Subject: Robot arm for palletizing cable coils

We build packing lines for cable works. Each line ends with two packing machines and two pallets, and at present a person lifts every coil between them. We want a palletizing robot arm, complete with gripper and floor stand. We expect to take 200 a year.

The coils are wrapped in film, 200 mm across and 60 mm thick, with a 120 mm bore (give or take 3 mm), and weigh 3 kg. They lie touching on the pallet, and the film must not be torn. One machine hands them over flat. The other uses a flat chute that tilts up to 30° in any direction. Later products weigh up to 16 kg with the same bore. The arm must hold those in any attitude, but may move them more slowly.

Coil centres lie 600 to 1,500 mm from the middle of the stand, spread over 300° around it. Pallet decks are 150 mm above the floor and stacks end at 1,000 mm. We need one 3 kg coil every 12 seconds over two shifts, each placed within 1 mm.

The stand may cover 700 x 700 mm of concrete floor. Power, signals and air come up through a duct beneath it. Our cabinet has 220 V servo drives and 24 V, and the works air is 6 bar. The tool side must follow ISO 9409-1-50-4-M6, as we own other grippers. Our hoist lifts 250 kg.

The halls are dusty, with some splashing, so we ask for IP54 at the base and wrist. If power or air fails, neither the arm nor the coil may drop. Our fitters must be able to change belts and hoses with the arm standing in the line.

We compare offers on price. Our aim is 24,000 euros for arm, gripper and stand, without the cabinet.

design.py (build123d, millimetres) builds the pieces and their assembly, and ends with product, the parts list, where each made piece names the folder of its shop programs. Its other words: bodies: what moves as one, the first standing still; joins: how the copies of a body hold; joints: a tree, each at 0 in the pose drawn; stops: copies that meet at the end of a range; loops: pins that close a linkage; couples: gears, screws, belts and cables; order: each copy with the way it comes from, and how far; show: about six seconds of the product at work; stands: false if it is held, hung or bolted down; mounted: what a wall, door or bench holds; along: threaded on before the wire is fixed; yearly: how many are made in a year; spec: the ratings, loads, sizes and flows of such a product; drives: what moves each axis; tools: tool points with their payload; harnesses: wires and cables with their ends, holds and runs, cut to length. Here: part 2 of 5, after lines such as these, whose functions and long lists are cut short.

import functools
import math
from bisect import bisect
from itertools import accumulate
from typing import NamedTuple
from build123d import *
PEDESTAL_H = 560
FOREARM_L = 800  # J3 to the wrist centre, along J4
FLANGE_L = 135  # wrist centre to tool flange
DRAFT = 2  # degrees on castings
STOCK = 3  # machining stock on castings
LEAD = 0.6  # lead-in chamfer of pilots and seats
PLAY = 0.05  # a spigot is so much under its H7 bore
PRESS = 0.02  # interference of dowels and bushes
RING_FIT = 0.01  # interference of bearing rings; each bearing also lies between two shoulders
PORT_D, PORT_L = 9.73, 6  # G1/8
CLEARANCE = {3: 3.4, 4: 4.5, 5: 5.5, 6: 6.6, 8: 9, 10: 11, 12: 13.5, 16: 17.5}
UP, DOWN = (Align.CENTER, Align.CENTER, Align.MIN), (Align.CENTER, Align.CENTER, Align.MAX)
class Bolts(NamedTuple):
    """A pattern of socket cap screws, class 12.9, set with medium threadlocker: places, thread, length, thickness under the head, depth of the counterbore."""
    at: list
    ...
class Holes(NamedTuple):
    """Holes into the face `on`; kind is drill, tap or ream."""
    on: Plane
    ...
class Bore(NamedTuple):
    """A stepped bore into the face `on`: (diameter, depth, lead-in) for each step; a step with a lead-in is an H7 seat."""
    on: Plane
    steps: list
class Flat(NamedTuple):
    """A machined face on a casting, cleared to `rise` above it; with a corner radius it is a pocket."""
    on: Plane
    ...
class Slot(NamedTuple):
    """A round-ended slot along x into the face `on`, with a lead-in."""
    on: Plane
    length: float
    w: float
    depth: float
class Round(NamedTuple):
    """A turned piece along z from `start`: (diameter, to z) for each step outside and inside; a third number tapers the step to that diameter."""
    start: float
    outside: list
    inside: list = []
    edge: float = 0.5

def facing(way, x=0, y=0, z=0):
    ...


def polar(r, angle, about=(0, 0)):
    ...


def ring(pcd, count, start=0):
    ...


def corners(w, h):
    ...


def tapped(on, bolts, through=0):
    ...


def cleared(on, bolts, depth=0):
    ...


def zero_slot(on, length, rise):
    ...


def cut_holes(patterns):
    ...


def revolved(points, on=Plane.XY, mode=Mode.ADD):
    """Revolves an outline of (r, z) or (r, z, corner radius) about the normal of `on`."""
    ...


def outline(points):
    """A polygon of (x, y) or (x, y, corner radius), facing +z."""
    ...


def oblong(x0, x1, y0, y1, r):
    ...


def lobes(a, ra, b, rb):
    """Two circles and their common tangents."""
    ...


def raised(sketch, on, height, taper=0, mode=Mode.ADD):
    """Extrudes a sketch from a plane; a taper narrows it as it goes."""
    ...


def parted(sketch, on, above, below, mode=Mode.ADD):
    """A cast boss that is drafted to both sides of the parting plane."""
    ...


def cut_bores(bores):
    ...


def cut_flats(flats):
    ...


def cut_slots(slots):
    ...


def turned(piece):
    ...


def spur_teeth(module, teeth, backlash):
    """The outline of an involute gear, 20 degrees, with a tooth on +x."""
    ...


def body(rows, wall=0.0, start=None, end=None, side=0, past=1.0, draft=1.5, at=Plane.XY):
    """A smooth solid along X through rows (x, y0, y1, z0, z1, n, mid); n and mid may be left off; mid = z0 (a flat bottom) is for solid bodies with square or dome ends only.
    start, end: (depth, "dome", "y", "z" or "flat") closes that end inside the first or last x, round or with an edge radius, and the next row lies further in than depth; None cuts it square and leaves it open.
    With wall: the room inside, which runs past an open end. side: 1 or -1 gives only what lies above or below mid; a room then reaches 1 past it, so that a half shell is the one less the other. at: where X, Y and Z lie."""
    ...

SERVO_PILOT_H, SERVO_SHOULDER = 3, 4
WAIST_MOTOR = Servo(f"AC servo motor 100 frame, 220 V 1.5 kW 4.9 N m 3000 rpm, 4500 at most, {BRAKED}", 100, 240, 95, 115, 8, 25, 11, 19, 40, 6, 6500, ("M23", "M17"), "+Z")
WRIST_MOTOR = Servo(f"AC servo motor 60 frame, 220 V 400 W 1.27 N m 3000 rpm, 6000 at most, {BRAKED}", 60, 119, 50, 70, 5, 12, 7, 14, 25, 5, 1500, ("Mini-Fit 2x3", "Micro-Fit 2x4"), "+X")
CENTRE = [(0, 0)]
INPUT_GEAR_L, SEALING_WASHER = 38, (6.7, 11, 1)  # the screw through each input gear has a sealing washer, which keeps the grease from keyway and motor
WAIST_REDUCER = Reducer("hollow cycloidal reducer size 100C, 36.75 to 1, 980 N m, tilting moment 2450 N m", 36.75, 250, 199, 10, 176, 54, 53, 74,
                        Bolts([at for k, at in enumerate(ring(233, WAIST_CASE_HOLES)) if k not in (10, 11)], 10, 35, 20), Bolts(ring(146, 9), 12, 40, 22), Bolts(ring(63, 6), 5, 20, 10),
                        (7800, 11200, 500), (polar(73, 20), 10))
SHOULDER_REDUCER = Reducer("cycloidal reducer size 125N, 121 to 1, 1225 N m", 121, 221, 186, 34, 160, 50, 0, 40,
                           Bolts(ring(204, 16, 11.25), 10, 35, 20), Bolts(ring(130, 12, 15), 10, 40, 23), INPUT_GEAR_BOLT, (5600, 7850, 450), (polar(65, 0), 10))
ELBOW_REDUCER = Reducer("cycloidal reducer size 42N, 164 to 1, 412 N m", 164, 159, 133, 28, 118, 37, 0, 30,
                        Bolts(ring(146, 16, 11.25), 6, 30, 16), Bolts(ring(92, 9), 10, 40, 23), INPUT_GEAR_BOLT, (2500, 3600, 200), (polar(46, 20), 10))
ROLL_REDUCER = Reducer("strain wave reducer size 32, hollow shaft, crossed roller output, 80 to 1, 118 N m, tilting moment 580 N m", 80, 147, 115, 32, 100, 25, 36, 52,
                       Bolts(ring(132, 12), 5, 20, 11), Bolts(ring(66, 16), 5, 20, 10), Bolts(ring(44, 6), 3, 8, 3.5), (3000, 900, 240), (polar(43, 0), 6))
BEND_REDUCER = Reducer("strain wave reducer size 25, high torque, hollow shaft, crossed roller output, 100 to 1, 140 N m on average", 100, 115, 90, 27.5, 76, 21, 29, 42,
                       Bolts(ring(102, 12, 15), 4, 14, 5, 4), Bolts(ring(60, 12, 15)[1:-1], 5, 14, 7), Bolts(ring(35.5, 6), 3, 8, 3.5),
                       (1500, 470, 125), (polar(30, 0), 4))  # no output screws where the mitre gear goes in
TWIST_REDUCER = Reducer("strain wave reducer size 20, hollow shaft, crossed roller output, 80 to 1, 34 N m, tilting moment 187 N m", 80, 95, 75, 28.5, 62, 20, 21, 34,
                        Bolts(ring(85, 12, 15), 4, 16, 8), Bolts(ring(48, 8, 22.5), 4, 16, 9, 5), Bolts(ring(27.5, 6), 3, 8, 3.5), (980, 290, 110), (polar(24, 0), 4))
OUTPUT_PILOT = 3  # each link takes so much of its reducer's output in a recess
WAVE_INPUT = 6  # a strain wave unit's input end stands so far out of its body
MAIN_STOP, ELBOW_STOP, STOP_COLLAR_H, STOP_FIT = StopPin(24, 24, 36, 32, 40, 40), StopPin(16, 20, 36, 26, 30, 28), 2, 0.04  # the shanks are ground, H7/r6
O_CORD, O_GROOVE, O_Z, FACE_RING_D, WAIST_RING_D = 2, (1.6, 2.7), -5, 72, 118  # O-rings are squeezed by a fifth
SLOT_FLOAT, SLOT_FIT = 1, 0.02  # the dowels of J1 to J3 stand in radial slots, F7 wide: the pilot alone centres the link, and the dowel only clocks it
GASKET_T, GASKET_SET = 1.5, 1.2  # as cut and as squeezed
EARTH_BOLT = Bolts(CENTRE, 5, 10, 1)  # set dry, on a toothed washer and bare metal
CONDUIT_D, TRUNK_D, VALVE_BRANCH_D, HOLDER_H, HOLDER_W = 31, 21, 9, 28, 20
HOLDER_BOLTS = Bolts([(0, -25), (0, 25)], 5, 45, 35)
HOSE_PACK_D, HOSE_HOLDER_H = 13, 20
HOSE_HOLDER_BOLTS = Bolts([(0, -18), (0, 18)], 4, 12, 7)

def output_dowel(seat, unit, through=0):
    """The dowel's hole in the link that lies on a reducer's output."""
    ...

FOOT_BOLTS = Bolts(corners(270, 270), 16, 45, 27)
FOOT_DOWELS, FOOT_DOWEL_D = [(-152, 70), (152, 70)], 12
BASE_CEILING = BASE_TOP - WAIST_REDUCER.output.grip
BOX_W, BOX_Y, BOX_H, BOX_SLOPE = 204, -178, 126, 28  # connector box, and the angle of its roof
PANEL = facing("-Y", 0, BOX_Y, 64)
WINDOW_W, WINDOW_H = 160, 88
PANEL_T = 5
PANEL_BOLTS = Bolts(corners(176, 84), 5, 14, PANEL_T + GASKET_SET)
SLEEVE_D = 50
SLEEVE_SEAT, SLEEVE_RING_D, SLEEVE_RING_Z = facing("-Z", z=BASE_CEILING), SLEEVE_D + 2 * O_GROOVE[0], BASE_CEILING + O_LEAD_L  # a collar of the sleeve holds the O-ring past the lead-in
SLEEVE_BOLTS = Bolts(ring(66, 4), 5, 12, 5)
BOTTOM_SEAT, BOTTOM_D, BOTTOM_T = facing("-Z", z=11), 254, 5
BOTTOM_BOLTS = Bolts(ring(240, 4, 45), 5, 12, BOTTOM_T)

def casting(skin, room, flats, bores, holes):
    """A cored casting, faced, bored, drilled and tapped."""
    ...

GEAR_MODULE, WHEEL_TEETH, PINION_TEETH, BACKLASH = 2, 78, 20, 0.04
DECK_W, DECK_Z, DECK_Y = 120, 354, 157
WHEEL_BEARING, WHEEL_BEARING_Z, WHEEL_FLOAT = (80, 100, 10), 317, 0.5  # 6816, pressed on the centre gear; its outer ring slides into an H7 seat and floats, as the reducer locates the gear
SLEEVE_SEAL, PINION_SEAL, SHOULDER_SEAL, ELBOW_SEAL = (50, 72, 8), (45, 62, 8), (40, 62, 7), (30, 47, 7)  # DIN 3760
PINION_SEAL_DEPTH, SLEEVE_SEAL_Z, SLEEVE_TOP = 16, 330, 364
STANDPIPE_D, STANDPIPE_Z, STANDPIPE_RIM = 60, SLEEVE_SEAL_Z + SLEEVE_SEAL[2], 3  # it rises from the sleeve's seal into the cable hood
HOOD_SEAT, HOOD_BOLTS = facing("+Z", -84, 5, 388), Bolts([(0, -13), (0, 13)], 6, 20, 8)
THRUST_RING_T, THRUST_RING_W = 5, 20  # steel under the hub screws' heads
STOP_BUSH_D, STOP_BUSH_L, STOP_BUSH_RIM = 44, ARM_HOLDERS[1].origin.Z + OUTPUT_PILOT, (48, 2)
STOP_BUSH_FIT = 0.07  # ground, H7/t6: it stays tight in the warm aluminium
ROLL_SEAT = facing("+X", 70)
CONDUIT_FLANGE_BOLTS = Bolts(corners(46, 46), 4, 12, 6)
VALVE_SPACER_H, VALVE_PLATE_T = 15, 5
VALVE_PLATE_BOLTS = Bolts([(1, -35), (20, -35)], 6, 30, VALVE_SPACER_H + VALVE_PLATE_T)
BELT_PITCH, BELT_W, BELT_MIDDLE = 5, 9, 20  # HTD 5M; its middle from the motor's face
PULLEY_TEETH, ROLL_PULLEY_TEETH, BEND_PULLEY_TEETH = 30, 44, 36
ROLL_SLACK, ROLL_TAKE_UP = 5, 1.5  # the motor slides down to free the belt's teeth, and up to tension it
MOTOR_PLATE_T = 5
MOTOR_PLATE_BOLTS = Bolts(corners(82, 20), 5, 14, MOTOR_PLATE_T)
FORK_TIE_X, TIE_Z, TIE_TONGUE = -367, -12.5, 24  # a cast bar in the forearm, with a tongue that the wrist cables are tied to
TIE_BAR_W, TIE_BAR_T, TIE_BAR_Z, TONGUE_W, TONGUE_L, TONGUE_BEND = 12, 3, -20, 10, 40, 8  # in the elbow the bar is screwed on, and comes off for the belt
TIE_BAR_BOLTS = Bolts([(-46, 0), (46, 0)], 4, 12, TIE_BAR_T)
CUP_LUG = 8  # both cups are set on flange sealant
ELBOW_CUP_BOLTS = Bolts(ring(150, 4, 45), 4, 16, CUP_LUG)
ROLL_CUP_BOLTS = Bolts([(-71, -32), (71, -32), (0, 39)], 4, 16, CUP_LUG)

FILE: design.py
def tie_bar_flat(tongue=TONGUE_BEND):
    """The bar, with its tongue lying flat up to y = `tongue`."""
    x, y = TIE_BAR_BOLTS.at[1][0] + TIE_BAR_W / 2, TIE_BAR_W / 2
    half = [(x, -y, 5), (x, y, 5), (TONGUE_W / 2, y, 1.5), (TONGUE_W / 2, tongue)]
    return pierced(outline([*half, *((-p[0], *p[1:]) for p in half[::-1])]), (TIE_BAR_BOLTS.at, CLEARANCE[TIE_BAR_BOLTS.m]))


def make_tie_bar():
    t, y = TIE_BAR_T, TONGUE_BEND
    with BuildPart() as bar:
        raised(tie_bar_flat(), Plane.XY, t)
        raised(outline([(0, 0), (y + 2 * t, 0, 2 * t), (y + 2 * t, TONGUE_L), (y + t, TONGUE_L), (y + t, t, t), (0, t)]), facing("+X", -TONGUE_W / 2), TONGUE_W)
    return bar.part


# ---------------------------------------------------------------- Forearm with fork: origin at the wrist centre
FOREARM_ROWS = [(x, -w, w, -h, h, n, 0) for x, w, h, n in [
    (-610, 42, 42, 2), (-560, 39, 39, 2), (-500, 39, 39, 2), (-435, 41, 41, 2), (-392, 48, 46, 2.2), (-355, 65, 58, 2.9), (-320, 75, 66, 3.5),
    (-280, 76, 68, 3.6), (-150, 76, 68, 3.6), (-60, 76, 68, 3.6), (65, 76, 68, 3.6)]]
FOREARM_ROOM_ROWS = [(x, -w, w, -h, h, n, 0) for x, w, h, n in [
    (-625, 31, 31, 2), (-500, 32, 32, 2), (-435, 34, 34, 2), (-392, 40, 38, 2.2), (-355, 45, 48, 3), (-320, 46, 55, 4), (-280, 46, 57, 5), (-136, 46, 57, 5)]]
FOREARM_ROOT = facing("-X", -615)
FOREARM_FLANGE_D, FOREARM_PILOT, FOREARM_DOWEL = 110, 82, [(48, 0)]
FOREARM_BOLTS = Bolts(ring(96, 8, 22.5), 6, 25, 12)
FORK_SIDE, FORK_ROOT = 60, -90
BEND_SEAT = facing("+Y", y=-45)
CHEEK_SEAT, CHEEK_REAR, CHEEK_R = facing("+Y", y=43), -132, 62
CHEEK_BOLTS = Bolts([(x, z) for x in (-122, -100) for z in (-36, 36)], 6, 20, 10, 7)
CHEEK_DOWELS, DOWEL_D = [(-111, -18), (-111, 18)], 6
BEND_MOTOR_FACE, TWIST_MOTOR_FACE = facing("-Y", -170, -FORK_SIDE), facing("+Y", -275, FORK_SIDE)  # belts of 101 and 140 teeth
TWIST_BELT_OUT = 4  # the J6 pulleys stand so much further out, and their belt passes the end of the J5 motor
MOTOR_WINDOW = oblong(-33, 33, -45, 45, 5)
BEND_MOTOR_WALL, TWIST_MOTOR_WALL = 18, 15  # the thickest wall under each motor plate: its holes are tapped through, inside the cover's gasket
COVER_REAR, COVER_R, COVER_H = -286, 56, 36
COVER_BOLTS = Bolts([(x, z) for x in (-286, -222, -111, -32) for z in (-51, 51)], 4, 16, CUP_LUG + GASKET_SET)
HOSE_EYE_SEAT = facing("+Z", -262, 0, 70)
FOREARM_FLATS = [Flat(facing("-Y", -153, -FORK_SIDE), 448, 140, 7), Flat(facing("+Y", -235, FORK_SIDE), 300, 140, 7),
                 Flat(facing("+Y", CHEEK_REAR + 30, CHEEK_SEAT.origin.Y), 60.4, 166, FORK_SIDE - CHEEK_SEAT.origin.Y + 1, 11), Flat(facing("+Y", 4, BEND_SEAT.origin.Y), 144, 160, 6, 11),
                 Flat(FOREARM_ROOT, 116, 116, 6), Flat(HOSE_EYE_SEAT, 30, 60, STOCK + 1)]
FORK_ZERO = zero_slot(facing("+Z", 0, -51, 61).rotated((0, 0, 90)), 24, 6)
FOREARM_BORES = [Bore(BEND_SEAT, [(BEND_REDUCER.body, 16, LEAD)]), Bore(FOREARM_ROOT, [(FOREARM_PILOT, 5, LEAD)])]
FOREARM_HOLES = [tapped(BEND_SEAT, BEND_REDUCER.case), tapped(CHEEK_SEAT, CHEEK_BOLTS), Holes(CHEEK_SEAT, CHEEK_DOWELS, DOWEL_D - PRESS, 10, "ream"),
                 tapped(BEND_MOTOR_FACE, MOTOR_PLATE_BOLTS, BEND_MOTOR_WALL), tapped(TWIST_MOTOR_FACE, MOTOR_PLATE_BOLTS, TWIST_MOTOR_WALL), tapped(facing("-Y", y=-FORK_SIDE), COVER_BOLTS),
                 tapped(facing("+Y", y=FORK_SIDE), COVER_BOLTS._replace(at=COVER_BOLTS.at[:4])), cleared(FOREARM_ROOT, FOREARM_BOLTS), tapped(HOSE_EYE_SEAT, HOSE_HOLDER_BOLTS),
                 Holes(FOREARM_ROOT, FOREARM_DOWEL, DOWEL_D, FOREARM_BOLTS.grip, "ream", True)]
FOREARM_BACK_FACE = 42.7  # the flange's back is faced down to this radius for the screw heads


@functools.cache
def forearm_skin():
    with BuildPart() as skin:
        add(body(FOREARM_ROWS, end=(FOREARM_ROWS[-1][0], "y"), draft=DRAFT))
        side = FORK_SIDE + STOCK
        raised(outline([(-side - 2.5, 0), (-side, -72), (side, -72), (side + 2.5, 0), (side, 72), (-side, 72)]), facing("+X", -640), 720, mode=Mode.INTERSECT)
        revolved([(0, 5), (FOREARM_FLANGE_D / 2, STOCK), (FOREARM_FLANGE_D / 2, -FOREARM_BOLTS.grip - 2), (0, -FOREARM_BOLTS.grip - 4)], FOREARM_ROOT)
        for way in (1, -1):  # the gap of the fork, open on the side of the loose cheek
            raised(outline(oblong(FORK_ROOT, 120, BEND_SEAT.origin.Y + 5, 120, 16)), Plane.XY, way * 75, -DRAFT, Mode.SUBTRACT)
        raised(outline(oblong(-12, 12, -27, 27, 8)), HOSE_EYE_SEAT.offset(-10), 10 + STOCK, DRAFT)
    return skin.part


@functools.cache
def forearm_room():
    with BuildPart() as room:
        add(body(FOREARM_ROOM_ROWS, draft=DRAFT))
        raised(outline(oblong(-42, 24, -50, 50, 14)), facing("+X", -145), 42)
        for face in (BEND_MOTOR_FACE, TWIST_MOTOR_FACE):
            raised(outline(MOTOR_WINDOW), facing("+Y", face.origin.X, -70), 140)
        with Locations(facing("+Y", FORK_TIE_X, 0, TIE_Z)):
            Cylinder(5, 150, mode=Mode.SUBTRACT)
        with Locations(facing("+X", FORK_TIE_X, 0, TIE_Z)):
            Cylinder(4, TIE_TONGUE, align=UP, mode=Mode.SUBTRACT)
    return room.part


def make_forearm():
    with BuildPart() as forearm:
        add(casting(forearm_skin(), forearm_room(), [*FOREARM_FLATS, FORK_ZERO], FOREARM_BORES, FOREARM_HOLES))
        revolved([(FOREARM_BACK_FACE, 0), (60, 0), (60, -5), (FOREARM_BACK_FACE, -5)], FOREARM_ROOT.offset(-FOREARM_BOLTS.grip), Mode.SUBTRACT)
    return forearm.part


# ---------------------------------------------------------------- Cast covers: the rim lies on z = 0
COVER_WALL, FLUTE_R = 4, 6.5
ELBOW_CUP_D, ELBOW_CUP_H, ELBOW_CUP_R = 164, 196, 38
ROLL_CUP_ROWS = [(x, -w, w, z0, z1, 2.6, -32) for x, w, z0, z1 in [(-STOCK, 78, -113, 46), (30, 76, -111, 44), (76, 74, -109, 42)]]
ROLL_CUP_R = 26
CUP_AXIS = Plane((0, 0, 0), x_dir=(0, 0, 1), z_dir=(0, 1, 0))
RIM = {"elbow cup": Flat(facing("-Z"), 170, 170, STOCK + 1), "roll cup": Flat(facing("-Z", 0, -32), 168, 168, STOCK + 1),
       "fork cover": Flat(facing("-Z", COVER_REAR / 2), 2 * COVER_R - COVER_REAR + 6, 2 * COVER_R + 6, STOCK + 1)}
LUG_HOLES = {name: cleared(facing("-Z"), bolts._replace(at=[(x, -y) for x, y in bolts.at]), CUP_LUG) for name, bolts in [("elbow cup", ELBOW_CUP_BOLTS), ("roll cup", ROLL_CUP_BOLTS), ("fork cover", COVER_BOLTS)]}


def cut_flutes(bolts, height, wall):
    """A flute down the side to each screw; in the room inside, the rib that covers it."""
    start = -10 if wall else CUP_LUG
    with Locations(Plane.XY.offset(start)), Locations(*bolts.at):
        Cone(FLUTE_R + wall + 1.5, FLUTE_R + wall + 1.5 + 0.025 * (height - start), height - start + 1, align=UP, mode=Mode.SUBTRACT)


@functools.cache
def elbow_cup_skin(wall=0):
    with BuildPart() as skin:
        r, low = ELBOW_CUP_D / 2 - wall, -STOCK - bool(wall)
        revolved([(0, low), (r, low), (r - 6, ELBOW_CUP_H - 5 - wall, ELBOW_CUP_R - wall), (0, ELBOW_CUP_H - wall)])
        cut_flutes(ELBOW_CUP_BOLTS, ELBOW_CUP_H, wall)
    return skin.part


@functools.cache
def roll_cup_skin(wall=0):
    with BuildPart() as skin:
        add(body(ROLL_CUP_ROWS, wall, end=(ROLL_CUP_R, "flat"), draft=0, at=CUP_AXIS))
        cut_flutes(ROLL_CUP_BOLTS, ROLL_CUP_ROWS[-1][0], wall)
    return skin.part


@functools.cache
def fork_cover_skin(wall=0):
    with BuildPart() as skin:
        low = -STOCK - bool(wall)
        raised(lobes((COVER_REAR, 0), COVER_R - wall, (0, 0), COVER_R - wall), Plane.XY.offset(low), COVER_H - wall - low, 3)
        fillet(skin.edges().group_by(Axis.Z)[-1], 16 - wall)
        cut_flutes(COVER_BOLTS, COVER_H, wall)
    return skin.part


def make_elbow_cup():
    return casting(elbow_cup_skin(), elbow_cup_skin(COVER_WALL), [RIM["elbow cup"]], [], [LUG_HOLES["elbow cup"]])


def make_roll_cup():
    return casting(roll_cup_skin(), roll_cup_skin(COVER_WALL), [RIM["roll cup"]], [], [LUG_HOLES["roll cup"]])


def make_fork_cover():
    return casting(fork_cover_skin(), fork_cover_skin(COVER_WALL), [RIM["fork cover"]], [], [LUG_HOLES["fork cover"]])


# ---------------------------------------------------------------- Wrist body: y along J5, x along J6
# The metal faces of the wrist and of the fork's cheek are closed with flange sealant
WRIST_D, WRIST_SIDE, SNOUT_D, SNOUT_RIM_D = 130, 41, 80, 98
TOOL_FLANGE_T = 14
TWIST_SEAT = facing("+X", FLANGE_L - TOOL_FLANGE_T - TWIST_REDUCER.out_z)
BEND_OUTPUT_Y = BEND_SEAT.origin.Y + BEND_REDUCER.out_z
WRIST_FLOOR = facing("+Y", y=BEND_OUTPUT_Y + BEND_REDUCER.output.grip)
SHIM_T = 0.5  # nominal; shims of 0.3 to 0.7 under trunnion and bevel shaft set the mitre gears' cones and backlash
TRUNNION_SEAT, TRUNNION_PILOT, TRUNNION_D, TRUNNION_T = facing("+Y", y=30 - SHIM_T), 72, 92, 7
END_CAP = (40, 5)  # keeps the grease of the mitre gears from the bend belt
TRUNNION_BOLTS = Bolts(ring(82, 6, 30), 4, 16, TRUNNION_T + SHIM_T)
WRIST_GREASE = [Holes(facing(way, 0, 0, side * WRIST_D / 2), CENTRE, PORT_D, 13, "tap", False, 16, 3) for way, side in (("+Z", 1), ("-Z", -1))]  # inlet and outlet of the mitre gears
WRIST_ZEROS = [zero_slot(facing("+Z", 0, -37, FORK_ZERO.on.origin.Z).rotated((0, 0, 90)), 20, 4), zero_slot(facing("-Z", TWIST_SEAT.origin.X - 2, 0, 3 - SNOUT_RIM_D / 2), 16, 4)]
STAY_SEAT, STAY_T = facing("+Z", 66, 0, 48), 5  # the plate that keeps the air union's ring from turning and carries the hose pack's clamp
STAY_BOLTS = Bolts([(0, -6), (0, 6)], 4, 14, STAY_T)
WRIST_FLATS = [*(Flat(facing(way, y=y), WRIST_D + 4, WRIST_D + 4, STOCK + 1, WRIST_D / 2 + 1) for way, y in (("-Y", -WRIST_SIDE), ("+Y", WRIST_SIDE))), Flat(TWIST_SEAT, 108, 108, 6), Flat(facing("+Z", 84, 0, STAY_SEAT.origin.Z), 60, 48, 5, 11),
               *(Flat(facing(way, 67, y), 40, 72, 9, 11) for way, y in (("-Y", -WRIST_SIDE), ("+Y", WRIST_SIDE)))]  # the snout passes into the fork at full bend
WRIST_BORES = [Bore(facing("-Y", y=-WRIST_SIDE), [(BEND_REDUCER.od + 3, 6, 0), (BEND_REDUCER.body + 3, 14, 0), (BEND_REDUCER.out_d, WRIST_SIDE + BEND_OUTPUT_Y, LEAD), (END_CAP[0], 28, LEAD)]),
               Bore(facing("+Y", y=WRIST_SIDE), [(TRUNNION_D + 2, WRIST_SIDE - TRUNNION_SEAT.origin.Y, 0), (TRUNNION_PILOT, WRIST_SIDE - WRIST_FLOOR.origin.Y, LEAD)]),
               Bore(TWIST_SEAT, [(TWIST_REDUCER.body, TWIST_REDUCER.depth + 1, LEAD), (TWIST_REDUCER.hub + 2, TWIST_SEAT.origin.X - 30, 0)])]
WRIST_HOLES = [cleared(WRIST_FLOOR, BEND_REDUCER.output), tapped(TRUNNION_SEAT, TRUNNION_BOLTS), tapped(TWIST_SEAT, TWIST_REDUCER.case), tapped(STAY_SEAT, STAY_BOLTS),
               output_dowel(BEND_SEAT, BEND_REDUCER, BEND_REDUCER.output.grip), *(hole for port in WRIST_GREASE for hole in (port, Holes(port.on, CENTRE, 6, (WRIST_D - TRUNNION_PILOT) / 2 + 1, through=True)))]


@functools.cache
def wrist_skin():
    with BuildPart() as skin:
        r, side, end = WRIST_D / 2, WRIST_SIDE + STOCK, TWIST_SEAT.origin.X + STOCK
        revolved([(0, -side), (r - 2, -side, 4), (r, 0), (r - 2, side, 4), (0, side)], facing("+Y"))
        revolved([(0, 20), (SNOUT_D / 2, 20), (SNOUT_D / 2, 58, 10), (SNOUT_RIM_D / 2, 76, 10), (SNOUT_RIM_D / 2, end), (0, end + 2)], facing("+X").rotated((90, 0, 0)))
        fillet(skin.edges(Select.NEW), 8)
        parted(outline(oblong(25, end - 5, 20, STAY_SEAT.origin.Z + STOCK, 3)), Plane.XZ, 13, 13)
    return skin.part


def make_wrist_body():
    return casting(wrist_skin(), None, WRIST_FLATS + WRIST_ZEROS, WRIST_BORES, WRIST_HOLES)


# ---------------------------------------------------------------- Plates
def plate(sketch, t, holes=()):
    """A piece cut from plate, then drilled."""
    with BuildPart() as piece:
        raised(sketch, Plane.XY, t)
        cut_holes(holes)
    return piece.part


def pierced(sketch, *holes):
    """A flat outline with round holes, given as (places, diameter)."""
    with BuildSketch(mode=Mode.PRIVATE) as flat:
        add(sketch)
        for places, d in holes:
            with Locations(*places):
                Circle(d / 2, mode=Mode.SUBTRACT)
    return flat.sketch


def square(w, h, r):
    return outline(oblong(-w / 2, w / 2, -h / 2, h / 2, r))


def top(z):
    return facing("+Z", z=z)


# Pedestal, MAG welded
FLOOR_W, TOP_W, PLATE_T = 590, 360, 20
TOP_T, TOP_MIDDLE = 22, 150  # the top is faced after welding; its middle stays as rolled, under the hollow of the base
ANCHORS = corners(410, 440)
DUCT_Y, DUCT_W, DUCT_H = -168, 140, 60  # the supply goes down through the plate here
LEG_W, LEG_WALL, LEG_R, LEG_PITCH = 90, 8, 12, 252
LEG_L = PEDESTAL_H - PLATE_T - TOP_T
GUSSET_W, GUSSET_H, GUSSET_T = 105, 225, 10
TOP_PLATE_HOLES = [tapped(top(TOP_T), FOOT_BOLTS, TOP_T), Holes(top(TOP_T), FOOT_DOWELS, FOOT_DOWEL_D - PRESS, TOP_T, "ream", True)]
FLOOR_FIXTURE = Holes(top(PLATE_T), corners(LEG_PITCH, LEG_PITCH), 8.5, PLATE_T, through=True)  # they hold the plate on the mill, and then vent the legs
TOP_FIXTURE = Holes(top(TOP_T + STOCK), corners(120, 120), 8.5, TOP_T + STOCK, through=True)  # they hold the plate on the mill


def floor_plate_flat():
    with BuildSketch() as flat:
        add(pierced(square(FLOOR_W, FLOOR_W, 10), (ANCHORS, 20)))
        with Locations((0, DUCT_Y)):
            SlotOverall(DUCT_W, DUCT_H, mode=Mode.SUBTRACT)
    return flat.sketch


def make_floor_plate():
    return plate(floor_plate_flat(), PLATE_T, [FLOOR_FIXTURE])


def top_plate_flat():
    return square(TOP_W, TOP_W, 15)


def make_top_plate():
    with BuildPart() as piece:
        raised(top_plate_flat(), Plane.XY, TOP_T)
        raised(outline(corners(TOP_MIDDLE, TOP_MIDDLE)), top(TOP_T), STOCK)
        cut_holes([*TOP_PLATE_HOLES, TOP_FIXTURE])
    return piece.part


def make_leg():
    with BuildPart() as leg:
        with BuildSketch():
            RectangleRounded(LEG_W, LEG_W, LEG_R)
            RectangleRounded(LEG_W - 2 * LEG_WALL, LEG_W - 2 * LEG_WALL, LEG_R - LEG_WALL, mode=Mode.SUBTRACT)
        extrude(amount=LEG_L)
    return leg.part


def gusset_flat():
    return outline([(0, 0), (GUSSET_W, 0), (GUSSET_W, 25, 5), (15, GUSSET_H, 5), (0, GUSSET_H)])


def make_gusset():
    return plate(gusset_flat(), GUSSET_T)


def web_flat():
    return outline([(x, y + GUSSET_H / 2) for x, y in corners(LEG_PITCH - LEG_W, GUSSET_H)])


def make_web():
    return plate(web_flat(), GUSSET_T)


# Connector plate, bottom cover and encoder board
PANEL_W, PANEL_H = 192, 104
SOCKETS, SOCKET_CUTOUT = [(55, 0), (3, 0)], (35, 60)  # motor and signal connector: heavy-duty housings, size 10B
SOCKET_BOLTS = Bolts(corners(32, 83), 4, 8, 4)
AIR_INLET, AIR_INLET_D = (-63, 31), 14
CELL_PLACE, CELL_HOLDER_D = (-37, 30), 20  # the backup cell is changed from outside, with the controller on
BOARD_W, BOARD_H, BOARD_T, STANDOFF_H = 54, 58, 1.6, 10
PANEL_Y = BOX_Y - GASKET_SET
BOARD_SEAT = facing("+Y", -48, PANEL_Y + STANDOFF_H, 52)
BOARD_BOLTS = Bolts(corners(45, 49), 3, 6, BOARD_T)
BOARD_HOLE = 3.2
PANEL_HOLES = [*(tapped(facing("+Z", *at, PANEL_T), SOCKET_BOLTS, PANEL_T) for at in SOCKETS),
               tapped(facing("+Z", BOARD_SEAT.origin.X, BOARD_SEAT.origin.Z - PANEL.origin.Z, PANEL_T), BOARD_BOLTS, PANEL_T)]
# A shelf on the connector plate carries the trunk's clamp and the earth bar: both are closed outside, and slide in with the plate
SHELF_Z, SHELF_T = 27, 5
SHELF = [(-12, PANEL_Y), (76, PANEL_Y), (76, -85, 10), (-12, -26, 8), (-76, -49, 6), (-66, -80, 10), (-12, -125, 20)]
BASE_HOLDER = facing("+Z", -40, -50, SHELF_T).rotated((0, 0, 110))
BASE_HOLDER_BOLTS = HOLDER_BOLTS._replace(length=HOLDER_BOLTS.grip + SHELF_T)
EARTH_BAR, EARTH_BAR_SIZE, EARTH_WAYS, EARTH_PITCH = facing("+Z", 70, -128, SHELF_T), (9, 80, 12), 10, 6.2
EARTH_BAR_BOLTS = Bolts([(0, -35), (0, 35)], 4, 16, EARTH_BAR_SIZE[2])
SHELF_HOLES = [tapped(BASE_HOLDER, BASE_HOLDER_BOLTS, SHELF_T), tapped(EARTH_BAR, EARTH_BAR_BOLTS, SHELF_T)]
BOTTOM_DRAINS = TOP_FIXTURE.at[2:], 5  # over two holes of the top plate
# A post on the bottom cover holds the trunk on the waist's axis
POST_W, POST_T, POST_CLAMP_Z = 66, 5, 60
POST_SEAT = facing("-Y", 0, HOLDER_H + POST_T, BOTTOM_SEAT.origin.Z)
POST_HOLDER = facing("+Z", 0, POST_CLAMP_Z - POST_SEAT.origin.Z, POST_T).rotated((0, 0, 90))
POST_HOLES = [tapped(POST_HOLDER, BASE_HOLDER_BOLTS, POST_T)]


def connector_plate_flat():
    with BuildSketch() as flat:
        add(pierced(square(PANEL_W, PANEL_H, 6), (PANEL_BOLTS.at, CLEARANCE[PANEL_BOLTS.m]), ([AIR_INLET], AIR_INLET_D + 0.4), ([CELL_PLACE], CELL_HOLDER_D + 0.4)))
        with Locations(*SOCKETS):
            RectangleRounded(*SOCKET_CUTOUT, 2, mode=Mode.SUBTRACT)
    return flat.sketch


def make_connector_plate():
    return plate(connector_plate_flat(), PANEL_T, PANEL_HOLES)


def make_clamp_shelf():
    return plate(outline(SHELF), SHELF_T, SHELF_HOLES)


def panel_gasket_flat():
    with BuildSketch() as flat:
        add(pierced(square(PANEL_W, PANEL_H, 6), (PANEL_BOLTS.at, CLEARANCE[PANEL_BOLTS.m])))
        RectangleRounded(WINDOW_W, WINDOW_H, 6, mode=Mode.SUBTRACT)
    return flat.sketch


def make_panel_gasket():
    return plate(panel_gasket_flat(), GASKET_T)


def bottom_cover_flat():
    return pierced(Circle(BOTTOM_D / 2), (BOTTOM_BOLTS.at, CLEARANCE[BOTTOM_BOLTS.m]), BOTTOM_DRAINS)


def make_bottom_cover():
    return plate(bottom_cover_flat(), BOTTOM_T)


def clamp_post_flat():
    height = POST_HOLDER.origin.Y + HOLDER_W / 2
    return outline([(-POST_W / 2, 0), (POST_W / 2, 0), (POST_W / 2, height, 5), (-POST_W / 2, height, 5)])


def make_clamp_post():
    return plate(clamp_post_flat(), POST_T, POST_HOLES)


def make_encoder_board():
    return plate(pierced(outline(corners(BOARD_W, BOARD_H)), (BOARD_BOLTS.at, BOARD_HOLE)), BOARD_T)


# Thrust rings: they spread the preload of the hub screws over the aluminium
def thrust_ring_flat(unit):
    pcd = 2 * math.hypot(*unit.output.at[0])
    return pierced(Circle((pcd + THRUST_RING_W) / 2), (CENTRE, pcd - THRUST_RING_W), (unit.output.at, CLEARANCE[unit.output.m]))


def make_shoulder_thrust_ring():
    return plate(thrust_ring_flat(SHOULDER_REDUCER), THRUST_RING_T)


def make_elbow_thrust_ring():
    return plate(thrust_ring_flat(ELBOW_REDUCER), THRUST_RING_T)


# Motor plates: their slots tension the belts
MOTOR_PLATE = [(sx * x, sy * y, 5) for sx, sy in ((1, 1), (-1, 1), (-1, -1), (1, -1)) for x, y in ((51, 17), (29, 31))[::sx * sy]]
MOTOR_PLATE_HOLES = [tapped(top(MOTOR_PLATE_T), WRIST_MOTOR.bolts, MOTOR_PLATE_T)]


def motor_plate_flat(slide=0, slack=2.5, take_up=2.5):
    with BuildSketch() as flat:
        add(pierced(outline(MOTOR_PLATE), (CENTRE, WRIST_MOTOR.pilot + 0.3)))
        with Locations(polar((take_up - slack) / 2, slide)), Locations(*MOTOR_PLATE_BOLTS.at):
            SlotCenterToCenter(slack + take_up, CLEARANCE[MOTOR_PLATE_BOLTS.m], rotation=slide, mode=Mode.SUBTRACT)
    return flat.sketch


def make_wrist_motor_plate():
    return plate(motor_plate_flat(), MOTOR_PLATE_T, MOTOR_PLATE_HOLES)


def make_roll_motor_plate():
    return plate(motor_plate_flat(90, ROLL_SLACK, ROLL_TAKE_UP), MOTOR_PLATE_T, MOTOR_PLATE_HOLES)


# Valve plate and the air union's stay
VALVE_X, HOSE_HOLDER_X = 6, 100
VALVE_BOLTS = Bolts([(0, -20), (0, 20)], 3, 25, 18)
VALVE_PLATE_HOLES = [tapped(facing("+Z", VALVE_X, 0, VALVE_PLATE_T), VALVE_BOLTS, VALVE_PLATE_T), tapped(facing("+Z", HOSE_HOLDER_X, 0, VALVE_PLATE_T), HOSE_HOLDER_BOLTS, VALVE_PLATE_T)]
UNION_H, UNION_RING_D, UNION_RING = 34, 88, (3, 27)
STAY_L = FLANGE_L + sum(UNION_RING) / 2 - STAY_SEAT.origin.X
STAY_ARM = 140  # the hose pack is clamped this far out, so that its three tails lie still
STAY_CLAMP = facing("-Z", STAY_L, STAY_ARM).rotated((0, 0, -90))
STAY_HOLES = [tapped(STAY_CLAMP, HOSE_HOLDER_BOLTS, STAY_T)]
STAY = [(-8, -12, 4), (STAY_L + 9, -12, 4), (STAY_L + 9, STAY_ARM - 30, 10), (STAY_L + 25, STAY_ARM - 10, 6), (STAY_L + 25, STAY_ARM + 9, 4), (STAY_L - 25, STAY_ARM + 9, 4), (STAY_L - 25, 12, 8), (-8, 12, 4)]


def valve_plate_flat():
    return pierced(outline([(VALVE_X - 15, -44, 6), (28, -44, 6), (48, -26, 10), (HOSE_HOLDER_X + 10, -26, 6), (HOSE_HOLDER_X + 10, 28, 6), (VALVE_X - 15, 28, 6)]), (VALVE_PLATE_BOLTS.at, CLEARANCE[VALVE_PLATE_BOLTS.m]))


def make_valve_plate():
    return plate(valve_plate_flat(), VALVE_PLATE_T, VALVE_PLATE_HOLES)


def union_stay_flat():
    return pierced(outline(STAY), ([(x, y) for x in (0, STAY_L) for _, y in STAY_BOLTS.at], CLEARANCE[STAY_BOLTS.m]))


def make_union_stay():
    return plate(union_stay_flat(), STAY_T, STAY_HOLES)


def cover_gasket_flat():
    with BuildSketch() as flat:
        with Locations((COVER_REAR / 2, 0)):
            SlotCenterToCenter(-COVER_REAR, 2 * COVER_R)
        add(pierced(lobes((COVER_REAR, 0), COVER_R - 6, (0, 0), COVER_R - 6), (COVER_BOLTS.at, 12)), mode=Mode.SUBTRACT)
        with Locations(*COVER_BOLTS.at):
            Circle(CLEARANCE[COVER_BOLTS.m] / 2, mode=Mode.SUBTRACT)
    return flat.sketch


def make_cover_gasket():
    return plate(cover_gasket_flat(), GASKET_T)


# ---------------------------------------------------------------- Cable hood on the turret: its rim lies on z = 0 and looks to the rear, y is up
TWIST_L = 480
CABLE_HOOD_W, CABLE_HOOD_H, CABLE_HOOD_L, CABLE_HOOD_R, CABLE_HOOD_WALL, CABLE_HOOD_FLOOR = 78, 228, 133, 45, 5, 10
HOOD_RIM = facing("+X", *(HOOD_SEAT.origin - Vector(13, 0, 0)))
HOOD_AXIS = facing("-Y", -HOOD_RIM.origin.Y, 0, -HOOD_RIM.origin.X)
STANDPIPE_SPIGOT, STANDPIPE_RING_Z, STANDPIPE_TOP = 50, HOOD_SEAT.origin.Z + 6, HOOD_SEAT.origin.Z + 16
STANDPIPE = Round(STANDPIPE_Z, [(SLEEVE_SEAL[1] - 2, STANDPIPE_Z + STANDPIPE_RIM), (STANDPIPE_D + 2 * PRESS, SLEEVE_TOP + 8), (STANDPIPE_SPIGOT - 2 * PLAY, STANDPIPE_TOP)],
                  [(SLEEVE_D + 4, SLEEVE_TOP + 3), (42, STANDPIPE_TOP)], 0.8)  # pressed in with sealant
STANDPIPE_GROOVE = STANDPIPE_RING_Z - O_GROOVE[1] / 2, STANDPIPE_RING_Z + O_GROOVE[1] / 2, STANDPIPE_SPIGOT - 2 * O_GROOVE[0]
GLAND_PLATE_T, GLAND_LUG_R = 5, 6
GLAND_PLATE_BOLTS = Bolts([(x, y) for x in (-32, 32) for y in (7, CABLE_HOOD_H / 2, CABLE_HOOD_H - 7)], 4, 14, GLAND_PLATE_T + GASKET_SET)
GLAND_SEAT = Plane((0, 0, 0), x_dir=(-1, 0, 0), z_dir=(0, 0, -1))

CABLE_HOOD_FLATS = [Flat(facing("-Z", 0, CABLE_HOOD_H / 2 - STOCK), CABLE_HOOD_W + 6, CABLE_HOOD_H + 12, STOCK + 1), Flat(facing("-Z", 0, HOOD_BOLTS.grip + 10, 24), 52, 20, 24 + STOCK, 7),
                    Flat(facing("-Y", z=CABLE_HOOD_L / 2), CABLE_HOOD_W + 6, CABLE_HOOD_L + 10, 2 * STOCK + 1)]
CABLE_HOOD_BORES = [Bore(HOOD_AXIS, [(STANDPIPE_SPIGOT, 18, LEAD)])]
CABLE_HOOD_HOLES = [tapped(GLAND_SEAT, GLAND_PLATE_BOLTS), cleared(facing("-Y", z=HOOD_SEAT.origin.X - HOOD_RIM.origin.X), HOOD_BOLTS._replace(at=[(y, x) for x, y in HOOD_BOLTS.at]))]


class Gland(NamedTuple):
    """A cable gland: thread, across flats, height above the plate, cable, and its places on the gland plate for J1 and J2."""
    m: int
    across: int
    height: int
    cable: int
    at: list


MOTOR_GLAND, ENCODER_GLAND, GLAND_PITCH = Gland(20, 24, 22, 11, [(12, 134), (12, 94)]), Gland(12, 15, 18, 5, [(-16, 134), (-16, 94)]), 1.5
HOOD_CONDUIT = facing("+Z", 0, 46, GLAND_PLATE_T)
GLAND_PLATE_HOLES = [tapped(HOOD_CONDUIT, CONDUIT_FLANGE_BOLTS, GLAND_PLATE_T)]
# An arm on the gland plate carries the trunk's clamp and an earth screw: both are closed outside, and slide in with the plate.
CLAMP_ARM_W, CLAMP_ARM_T, HOSE_HOLDER_W = 24, 5, 12
CLAMP_ARM_SEAT = facing("-Y", 0, HOSE_HOLDER_H + CLAMP_ARM_T, POST_CLAMP_Z + TWIST_L + (HOLDER_W + HOSE_HOLDER_W) / 2)
HOOD_CLAMP, HOOD_EARTH = (facing("+Z", x, 0, CLAMP_ARM_T).rotated((0, 0, 90)) for x in (0, -42))
CLAMP_ARM_HOLES = [tapped(HOOD_CLAMP, HOSE_HOLDER_BOLTS, CLAMP_ARM_T), tapped(HOOD_EARTH, EARTH_BOLT, CLAMP_ARM_T)]


@functools.cache
def cable_hood_skin(wall=0):
    with BuildPart() as skin:
        side, low, floor = CABLE_HOOD_W / 2 - wall, -STOCK - bool(wall), CABLE_HOOD_FLOOR if wall else -2 * STOCK
        raised(outline([p[:2] for p in oblong(-side, side, floor, CABLE_HOOD_H - wall, 0)]), Plane.XY.offset(low), CABLE_HOOD_L - wall - low, 1.5)
        for k, r in ((0, 12), (-1, CABLE_HOOD_R)):
            fillet(skin.edges().group_by(Axis.Z)[-1].sort_by(Axis.Y)[k], r - wall)
        fillet([e for e in skin.edges() if abs(e.center().X) > 1 and e.center().Z > 0], 9 - wall)
        if wall:
            for x, y in GLAND_PLATE_BOLTS.at:
                raised(lobes((x, y), GLAND_LUG_R, (1.3 * x, y), 2 * GLAND_LUG_R), Plane.XY.offset(low), 20, mode=Mode.SUBTRACT)
    return skin.part


def make_cable_hood():
    return casting(cable_hood_skin(), cable_hood_skin(CABLE_HOOD_WALL), CABLE_HOOD_FLATS, CABLE_HOOD_BORES, CABLE_HOOD_HOLES)


def gland_plate_outline():
    return pierced(outline(oblong(-CABLE_HOOD_W / 2, CABLE_HOOD_W / 2, 0, CABLE_HOOD_H, 7)), (GLAND_PLATE_BOLTS.at, CLEARANCE[GLAND_PLATE_BOLTS.m]))


def gland_plate_flat():
    return pierced(gland_plate_outline(), ([(0, HOOD_CONDUIT.origin.Y)], CONDUIT_D + 3), *((gland.at, gland.m + 0.4) for gland in (MOTOR_GLAND, ENCODER_GLAND)))


def make_gland_plate():
    return plate(gland_plate_flat(), GLAND_PLATE_T, GLAND_PLATE_HOLES)


def hood_gasket_flat():
    side = CABLE_HOOD_W / 2 - CABLE_HOOD_WALL
    with BuildSketch() as flat:
        add(gland_plate_outline())
        add(pierced(outline(oblong(-side, side, HOOD_BOLTS.grip, CABLE_HOOD_H - CABLE_HOOD_WALL, 4)), (GLAND_PLATE_BOLTS.at, 2 * GLAND_LUG_R)), mode=Mode.SUBTRACT)
    return flat.sketch


def make_hood_gasket():
    return plate(hood_gasket_flat(), GASKET_T)


def clamp_arm_flat():
    root, side = HOOD_RIM.origin.X - GASKET_SET, CLAMP_ARM_W / 2
    return outline([(root, -side), (25, -side, 5), (25, side, 5), (root, side)])


def make_clamp_arm():
    return plate(clamp_arm_flat(), CLAMP_ARM_T, CLAMP_ARM_HOLES)


def make_standpipe():
    low, high, root = STANDPIPE_GROOVE
    with BuildPart() as pipe:
        turned(STANDPIPE)
        revolved([p[:2] for p in oblong(root / 2, STANDPIPE_D / 2, low, high, 0)], mode=Mode.SUBTRACT)
    return pipe.part


# ---------------------------------------------------------------- Waist gearing and stop pins, heights from the foot
WAIST_INPUT_Z = 303
WHEEL_Z, WHEEL_W = WAIST_INPUT_Z - OUTPUT_PILOT, 12  # both gears are finish-hobbed in toughened bar, and no quench follows
WHEEL_TOP = WHEEL_BEARING_Z + WHEEL_BEARING[2]
CENTRE_GEAR = Round(WHEEL_Z, [(GEAR_MODULE * (WHEEL_TEETH + 2), WHEEL_Z + WHEEL_W), (85, WHEEL_BEARING_Z), (WHEEL_BEARING[0] + RING_FIT, WHEEL_TOP)],
                    [(WAIST_REDUCER.hub, WAIST_INPUT_Z), (WAIST_REDUCER.bore, WAIST_INPUT_Z + WAIST_REDUCER.input.grip), (73, WHEEL_TOP)])
CENTRE_GEAR_HOLES = [cleared(facing("-Z", z=WAIST_INPUT_Z), WAIST_REDUCER.input)]
PINION_FLOOR = DECK_Z - WAIST_MOTOR.shaft_l - 2  # bore and keyway are blind, and the screw through the floor has a sealing washer
PINION = Round(WHEEL_Z - 2, [(GEAR_MODULE * (PINION_TEETH + 2), WHEEL_Z + WHEEL_W + 1), (34, 329), (PINION_SEAL[0], DECK_Z - SERVO_SHOULDER)], [(0, PINION_FLOOR), (WAIST_MOTOR.shaft, DECK_Z - SERVO_SHOULDER)])
KEYWAY_RELIEF_D, KEYWAY_RELIEF_W = 25, 4
PINION_BOLT = Bolts(CENTRE, 6, 30, SEALING_WASHER[2])
PINION_HOLE = cleared(top(PINION_FLOOR), PINION_BOLT, PINION_FLOOR - PINION.start)
KEY_PROUD = {5: 2, 6: 2.5}  # DIN 6885
SLEEVE = Round(BASE_CEILING - SLEEVE_BOLTS.grip, [(78, BASE_CEILING), (SLEEVE_RING_D - 0.2, SLEEVE_RING_Z), (SLEEVE_D - PLAY, SLEEVE_TOP)], [(45, 285), (44, SLEEVE_TOP)], 1)
SLEEVE_HOLES = [cleared(facing("-Z", z=SLEEVE.start), SLEEVE_BOLTS)]
SLEEVE_TRACK = SLEEVE_SEAL_Z - 8, SLEEVE_SEAL_Z + 16  # hardened for the seal
LINER = Round(SLEEVE.start - 3, [(SLEEVE.inside[-1][0] - 0.2, SLEEVE_TOP), (SLEEVE_D - 2, SLEEVE_TOP + 2.5)], [(39, SLEEVE_TOP + 2.5)], 0.8)  # the trunk fills 30% of it


def keyway_depth(motor):
    return motor.shaft / 2 + KEY_PROUD[motor.key] + 0.3


def cut_keyway(motor, z0, z1):
    with Locations((keyway_depth(motor) / 2, 0, z0)):
        Box(keyway_depth(motor), motor.key, z1 - z0, align=UP, mode=Mode.SUBTRACT)


def cut_teeth(teeth, z0, z1):
    with BuildPart(mode=Mode.PRIVATE) as gaps:
        with Locations((0, 0, z0)):
            Cylinder(GEAR_MODULE * (teeth / 2 + 2), z1 - z0, align=UP)
        raised(spur_teeth(GEAR_MODULE, teeth, BACKLASH), top(z0), z1 - z0, mode=Mode.SUBTRACT)
    add(gaps.part, mode=Mode.SUBTRACT)


def round_piece(profile, holes=(), flats=()):
    """A turned piece, then milled and drilled."""
    with BuildPart() as piece:
        turned(profile)
        cut_flats(flats)
        cut_holes(holes)
    return piece.part


def make_centre_gear():
    with BuildPart() as gear:
        turned(CENTRE_GEAR)
        cut_holes(CENTRE_GEAR_HOLES)
        cut_teeth(WHEEL_TEETH, WHEEL_Z, WHEEL_Z + WHEEL_W)
    return gear.part


def make_waist_pinion():
    with BuildPart() as pinion:
        turned(PINION)
        with Locations((0, 0, PINION_FLOOR)):
            Cylinder(KEYWAY_RELIEF_D / 2, KEYWAY_RELIEF_W, align=UP, mode=Mode.SUBTRACT)
        cut_holes([PINION_HOLE])
        cut_keyway(WAIST_MOTOR, PINION_FLOOR, DECK_Z)
        cut_teeth(PINION_TEETH, PINION.start, PINION.outside[0][1])
    return pinion.part


def make_cable_sleeve():
    return round_piece(SLEEVE, SLEEVE_HOLES)


def make_sleeve_liner():
    return round_piece(LINER)


def stop_pin(pin):
    """Profile and puller thread."""
    tip = STOP_COLLAR_H + pin.buffer_l
    return Round(1 - pin.socket, [(pin.shank + STOP_FIT, 0), (pin.collar, STOP_COLLAR_H), (pin.d, tip)]), [Holes(top(tip), CENTRE, 8, 10, "tap")]


def make_main_stop_pin():
    return round_piece(*stop_pin(MAIN_STOP))


def make_elbow_stop_pin():
    return round_piece(*stop_pin(ELBOW_STOP))


STOP_BUSH = Round(0.2 - STOP_BUSH_L, [(STOP_BUSH_D + STOP_BUSH_FIT, 0), STOP_BUSH_RIM], [(ELBOW_STOP.shank, 0), (ELBOW_STOP.collar + 1, STOP_BUSH_RIM[1])])


def make_stop_bush():
    return round_piece(STOP_BUSH)


# ---------------------------------------------------------------- Roll joint and wrist drive
HUB_FLOOR_Z = ROLL_REDUCER.out_z + ROLL_REDUCER.output.grip
HUB_END = FOREARM_L + FOREARM_ROOT.origin.X - ROLL_SEAT.origin.X
GUARD_D, GUARD_SEAT_Z = 33, ROLL_REDUCER.out_z + 3
GUARD_BOLTS = Bolts(ring(42, 3), 3, 8, 3)
ROLL_HUB_D = 126
ROLL_HUB = Round(ROLL_REDUCER.out_z - OUTPUT_PILOT, [(ROLL_HUB_D, 38), (ROLL_HUB_D, 76, FOREARM_FLANGE_D), (FOREARM_FLANGE_D, HUB_END), (FOREARM_PILOT - PLAY, HUB_END + 4)],
                 [(ROLL_REDUCER.out_d, ROLL_REDUCER.out_z), (48, GUARD_SEAT_Z), (GUARD_D, HUB_FLOOR_Z), (76, HUB_END + 4)])
ROLL_HUB_HOLES = [cleared(facing("-Z", z=ROLL_REDUCER.out_z), ROLL_REDUCER.output), tapped(facing("-Z", z=GUARD_SEAT_Z), GUARD_BOLTS, HUB_FLOOR_Z - GUARD_SEAT_Z), tapped(top(HUB_END), FOREARM_BOLTS),
                  output_dowel(top(0), ROLL_REDUCER), Holes(top(HUB_END), FOREARM_DOWEL, DOWEL_D - PRESS, DOWEL_D + 1, "ream")]
HUB_ZERO = zero_slot(Plane((0, ROLL_HUB_D / 2 - 3, ROLL_HUB.start + 4), x_dir=(0, 0, 1), z_dir=(0, 1, 0)), 20, 4)
GUARD_TUBE = Round(-56, [(GUARD_D - 0.2, HUB_FLOOR_Z), (50, HUB_FLOOR_Z + GUARD_BOLTS.grip)], [(GUARD_D - 4, HUB_FLOOR_Z + GUARD_BOLTS.grip)])
GUARD_HOLES = [cleared(top(HUB_FLOOR_Z + GUARD_BOLTS.grip), GUARD_BOLTS)]
PULLEY_FACE, PITCH_LINE = 11, 0.57
GROOVE_DEPTH, GROOVE_R, GROOVE_FLARE, GROOVE_TIP_R = 2.2, 1.6, 6, 0.48  # HTD 5M
PULLEY_TOP = 7
CHEEK_T = FORK_SIDE - CHEEK_SEAT.origin.Y
CHEEK_SEAL, CHEEK_BEARING, SHAFT_BEARING = (45, 60, 7), (40, 52, 7), (12, 24, 6)  # DIN 3760, 6808 and 6901
CHEEK_BORES = [Bore(facing("-Z"), [(CHEEK_SEAL[1], CHEEK_SEAL[2], LEAD), (CHEEK_BEARING[1] + RING_FIT, CHEEK_T + 0.5, LEAD)])]  # the outer ring floats: the reducer alone locates the wrist
CHEEK_DOWEL_HOLE = Holes(facing("-Z", *CHEEK_DOWELS[0]), CENTRE, DOWEL_D, 9, "ream")
CHEEK_SLOTS = [Slot(facing("-Z", *CHEEK_DOWELS[1]).rotated((0, 0, 90)), DOWEL_D + 2 * SLOT_FLOAT, DOWEL_D + SLOT_FIT, CHEEK_DOWEL_HOLE.depth)]  # the second dowel only clocks the cheek
CHEEK_HOLES = [cleared(top(CHEEK_T), CHEEK_BOLTS), CHEEK_DOWEL_HOLE, tapped(top(CHEEK_T), COVER_BOLTS._replace(at=COVER_BOLTS.at[4:]))]
SNAP_RING, SNAP_GROOVE = (38.5, 43, 1.5), (27, 28.6)  # holds the cheek bearing on the trunnion
TRUNNION = Round(-4, [(TRUNNION_PILOT - PLAY, 0), (TRUNNION_D, TRUNNION_T), (CHEEK_SEAL[0], SNAP_GROOVE[0] - CHEEK_BEARING[2]), (CHEEK_BEARING[0] + RING_FIT, 31)],
                 [(SHAFT_BEARING[1] - RING_FIT, 4), (21, 21), (SHAFT_BEARING[1] - RING_FIT, 31)])
TRUNNION_HOLES = [cleared(facing("-Z"), TRUNNION_BOLTS, TRUNNION_T)]
MITRE_MODULE, MITRE_TEETH, MITRE_BACK, MITRE_BORE, MITRE_PIN_Z, MITRE_PIN_D = 1.5, 20, 28, 10, 23, 3
MITRE_TWIST, MITRE_LEAD = 20, 160  # degrees from heel to toe, for a spiral angle of 35; the gears screw into mesh on this lead
CROSS_PULLEY_Z = FORK_SIDE + TWIST_BELT_OUT
CROSS_SHAFT = Round(15, [(MITRE_BORE - 0.02, MITRE_BACK), (SHAFT_BEARING[0], 57), (15, CROSS_PULLEY_Z + SERVO_SHOULDER), (WRIST_MOTOR.shaft - 0.02, CROSS_PULLEY_Z + WRIST_MOTOR.shaft_l)], edge=0.4)
CROSS_KEY_Z, CROSS_KEY_L, CROSS_KEY_FLOOR = CROSS_PULLEY_Z + 15, 16, 4
CROSS_SHAFT_HOLES = [Holes(facing("+X", MITRE_BORE / 2, 0, MITRE_PIN_Z), CENTRE, MITRE_PIN_D, MITRE_BORE, through=True)]
TWIST_INPUT_X = TWIST_SEAT.origin.X - TWIST_REDUCER.depth - WAVE_INPUT
BEVEL_SHAFT = Round(15, [(MITRE_BORE - 0.02, MITRE_BACK), (15, TWIST_INPUT_X - TWIST_REDUCER.input.grip), (TWIST_REDUCER.hub, TWIST_INPUT_X - SHIM_T), (TWIST_REDUCER.bore - PLAY, TWIST_INPUT_X + 5)], edge=0.4)
BEVEL_SHAFT_HOLES = [*CROSS_SHAFT_HOLES, cleared(top(TWIST_INPUT_X - SHIM_T), TWIST_REDUCER.input, TWIST_REDUCER.input.grip - SHIM_T)]
ISO_D, ISO_PCD, ISO_PILOT = 63, 50, 31.5  # ISO 9409-1-50-4-M6
ISO_DOWEL = [(ISO_PCD / 2, 0)]
CYLINDER_PLATE_T = 16
TOOL_BOLTS = Bolts(ring(ISO_PCD, 4, 45), 6, 50, UNION_H + CYLINDER_PLATE_T - 7, 7)
TOOL_FLANGE_D = TWIST_REDUCER.out_d + 8
TOOL_FLANGE = Round(-TOOL_FLANGE_T - OUTPUT_PILOT, [(TOOL_FLANGE_D, -6), (ISO_D, 0)], [(TWIST_REDUCER.out_d, -TOOL_FLANGE_T), (28, -6), (ISO_PILOT, 0)], 0.3)
TOOL_FLANGE_HOLES = [cleared(top(0), TWIST_REDUCER.output), tapped(top(0), TOOL_BOLTS), Holes(top(0), ISO_DOWEL, DOWEL_D, 7, "ream"),
                     Holes(top(0), [TWIST_REDUCER.dowel[0][::-1]], TWIST_REDUCER.dowel[1], TOOL_FLANGE_T, "ream", True)]
FLANGE_ZERO = zero_slot(Plane((TOOL_FLANGE_D / 2 - 2, 0, TOOL_FLANGE.start + 2), x_dir=(0, 0, 1), z_dir=(1, 0, 0)), 14, 3)


def pitch_radius(teeth):
    return teeth * BELT_PITCH / (2 * math.pi)


def pulley_d(teeth):
    return round(2 * (pitch_radius(teeth) - PITCH_LINE), 1)


def groove_flank(teeth):
    """One side of a groove on +x: where its round floor ends, where its straight flank ends, and where the tip's radius meets the rim."""
    rim = pulley_d(teeth) / 2
    centre = rim - GROOVE_DEPTH + GROOVE_R
    along, across = polar(centre, GROOVE_FLARE)
    straight = math.sqrt((rim - GROOVE_TIP_R) ** 2 - (across - GROOVE_R - GROOVE_TIP_R) ** 2) - along
    floor = polar(GROOVE_R, 90 + GROOVE_FLARE, (centre, 0))
    flank = polar(straight, GROOVE_FLARE, floor)
    return floor, flank, tuple(v * rim / (rim - GROOVE_TIP_R) for v in polar(GROOVE_TIP_R, 90 + GROOVE_FLARE, flank))


def cut_grooves(teeth, z0, start=0):
    floor, flank, tip = groove_flank(teeth)
    with BuildSketch(mode=Mode.PRIVATE) as groove:
        with BuildLine():
            Line(floor, flank)
            RadiusArc(flank, tip, -GROOVE_TIP_R)
            Polyline(tip, (tip[0] + 1, tip[1]), (tip[0] + 1, 0))
            mirror(about=Plane.XZ)
            ThreePointArc(floor, (pulley_d(teeth) / 2 - GROOVE_DEPTH, 0), (floor[0], -floor[1]))
        make_face()
    with BuildSketch(top(z0), mode=Mode.PRIVATE) as grooves:
        with PolarLocations(0, teeth, start):
            add(groove.sketch)
    extrude(grooves.sketch, PULLEY_FACE, dir=(0, 0, 1), mode=Mode.SUBTRACT)


def input_pulley(unit, teeth):
    """Profile and holes of the pulley that sits over a strain wave unit's input end"""
    d = pulley_d(teeth)
    profile = Round(PULLEY_TOP - PULLEY_FACE - 1, [(d + 6, PULLEY_TOP - PULLEY_FACE), (d, PULLEY_TOP)], [(unit.hub, 0), (unit.bore, unit.input.grip), (unit.hub + 1, PULLEY_TOP)], 0.3)
    return profile, [cleared(top(unit.input.grip), unit.input)]


def reducer_pulley(unit, teeth):
    with BuildPart() as pulley:
        add(round_piece(*input_pulley(unit, teeth)))
        cut_grooves(teeth, PULLEY_TOP - PULLEY_FACE, 180 / teeth)
    return pulley.part


def make_roll_pulley():
    return reducer_pulley(ROLL_REDUCER, ROLL_PULLEY_TEETH)


def make_bend_pulley():
    return reducer_pulley(BEND_REDUCER, BEND_PULLEY_TEETH)


def make_roll_hub():
    return round_piece(ROLL_HUB, ROLL_HUB_HOLES, [HUB_ZERO])


def make_guard_tube():
    return round_piece(GUARD_TUBE, GUARD_HOLES)


def block(sketch, t, bores, holes, slots=()):
    """A piece milled from plate."""
    with BuildPart() as piece:
        raised(sketch, Plane.XY, t)
        cut_bores(bores)
        cut_holes(holes)
        cut_slots(slots)
    return piece.part


def fork_cheek_flat():
    with BuildSketch() as flat:
        with Locations((CHEEK_REAR / 2, 0)):
            Rectangle(-CHEEK_REAR, 2 * CHEEK_R)
        Circle(CHEEK_R)
        fillet(flat.vertices().group_by(Axis.X)[0], 3)
    return flat.sketch


def make_fork_cheek():
    return block(fork_cheek_flat(), CHEEK_T, CHEEK_BORES, CHEEK_HOLES, CHEEK_SLOTS)


def make_trunnion():
    with BuildPart() as trunnion:
        turned(TRUNNION)
        revolved([p[:2] for p in oblong(SNAP_RING[0] / 2, SNAP_RING[1] / 2, *SNAP_GROOVE, 0)], mode=Mode.SUBTRACT)
        cut_holes(TRUNNION_HOLES)
    return trunnion.part


def shim_flat(d, pilot, bolts):
    return pierced(Circle(d / 2), (CENTRE, pilot + 0.4), (bolts.at, CLEARANCE[bolts.m]))


def trunnion_shim_flat():
    return shim_flat(TRUNNION_D, TRUNNION_PILOT, TRUNNION_BOLTS)


def make_trunnion_shim():
    return plate(trunnion_shim_flat(), SHIM_T)


def bevel_shim_flat():
    return shim_flat(TWIST_REDUCER.hub, TWIST_REDUCER.bore, TWIST_REDUCER.input)


def make_bevel_shim():
    return plate(bevel_shim_flat(), SHIM_T)


def make_cross_shaft():
    with BuildPart() as shaft:
        turned(CROSS_SHAFT)
        cut_holes(CROSS_SHAFT_HOLES)
        with BuildSketch(facing("+X", CROSS_KEY_FLOOR, 0, CROSS_KEY_Z)):
            SlotOverall(CROSS_KEY_L, WRIST_MOTOR.key, rotation=90)
        extrude(amount=5, mode=Mode.SUBTRACT)
    return shaft.part


def make_bevel_shaft():
    return round_piece(BEVEL_SHAFT, BEVEL_SHAFT_HOLES)


def make_tool_flange():
    return round_piece(TOOL_FLANGE, TOOL_FLANGE_HOLES, [FLANGE_ZERO])


# ---------------------------------------------------------------- Gripper: z from the tool flange
# At 6 bar each pad presses with 414 N in the 120 bore; at a friction of 0.5 they hold 620 N, and the rated 16 kg pull 345 N when J2 comes to speed.
# The fingers end 5 above the coil's underside over the whole stroke, and a check valve on the cylinder keeps them out if the air fails
CYLINDER_W, CYLINDER_L, CYLINDER_BORE, STROKE, GRIP_TRAVEL = 75.5, 64, 63, 15, 9  # ISO 21287
CYLINDER_Z = UNION_H + CYLINDER_PLATE_T
STEM_PLATE_Z, STEM_PLATE_T, STEM_PILOT_H = CYLINDER_Z + CYLINDER_L, 25, 3
CYLINDER_BOLTS = Bolts(corners(56.5, 56.5), 6, 100, CYLINDER_L + STEM_PLATE_T)  # ISO 21287
AIR_WAYS, AIR_WAY_D = [(-8, 21), (8, 21)], 4
STEM_D, STEM_PILOT, STEM_BORE, STEM_L = 38, 37, 18, 212
STEM_Z = STEM_PLATE_Z + STEM_PLATE_T - STEM_PILOT_H
STEM_BOLTS = Bolts(ring(27.5, 6), 5, 20, 10)
STEM = Round(0, [(STEM_PILOT - PLAY, STEM_PILOT_H + 0.5), (STEM_D, STEM_L - STEM_PILOT_H - 0.5), (STEM_PILOT - PLAY, STEM_L)], [(STEM_BORE, STEM_L)], 0.3)
STEM_HOLES = [tapped(facing("-Z"), STEM_BOLTS), tapped(top(STEM_L), STEM_BOLTS)]
CYLINDER_PLATE_BORES = [Bore(facing("-Z"), [(ISO_PILOT, 5, LEAD)])]
CYLINDER_PLATE_HOLES = [cleared(top(CYLINDER_PLATE_T), TOOL_BOLTS, CYLINDER_PLATE_T), tapped(facing("-Z"), CYLINDER_BOLTS, CYLINDER_PLATE_T),
                        Holes(facing("-Z"), [(x, -y) for x, y in AIR_WAYS], AIR_WAY_D, 11), Holes(facing("-Z"), ISO_DOWEL, DOWEL_D - PRESS, 7, "ream")]
PLATE_PORTS = Holes(facing("+Y", 0, CYLINDER_W / 2, CYLINDER_PLATE_T / 2), [(x, 0) for x, _ in AIR_WAYS], PORT_D, PORT_L + 2, "tap")  # release and grip
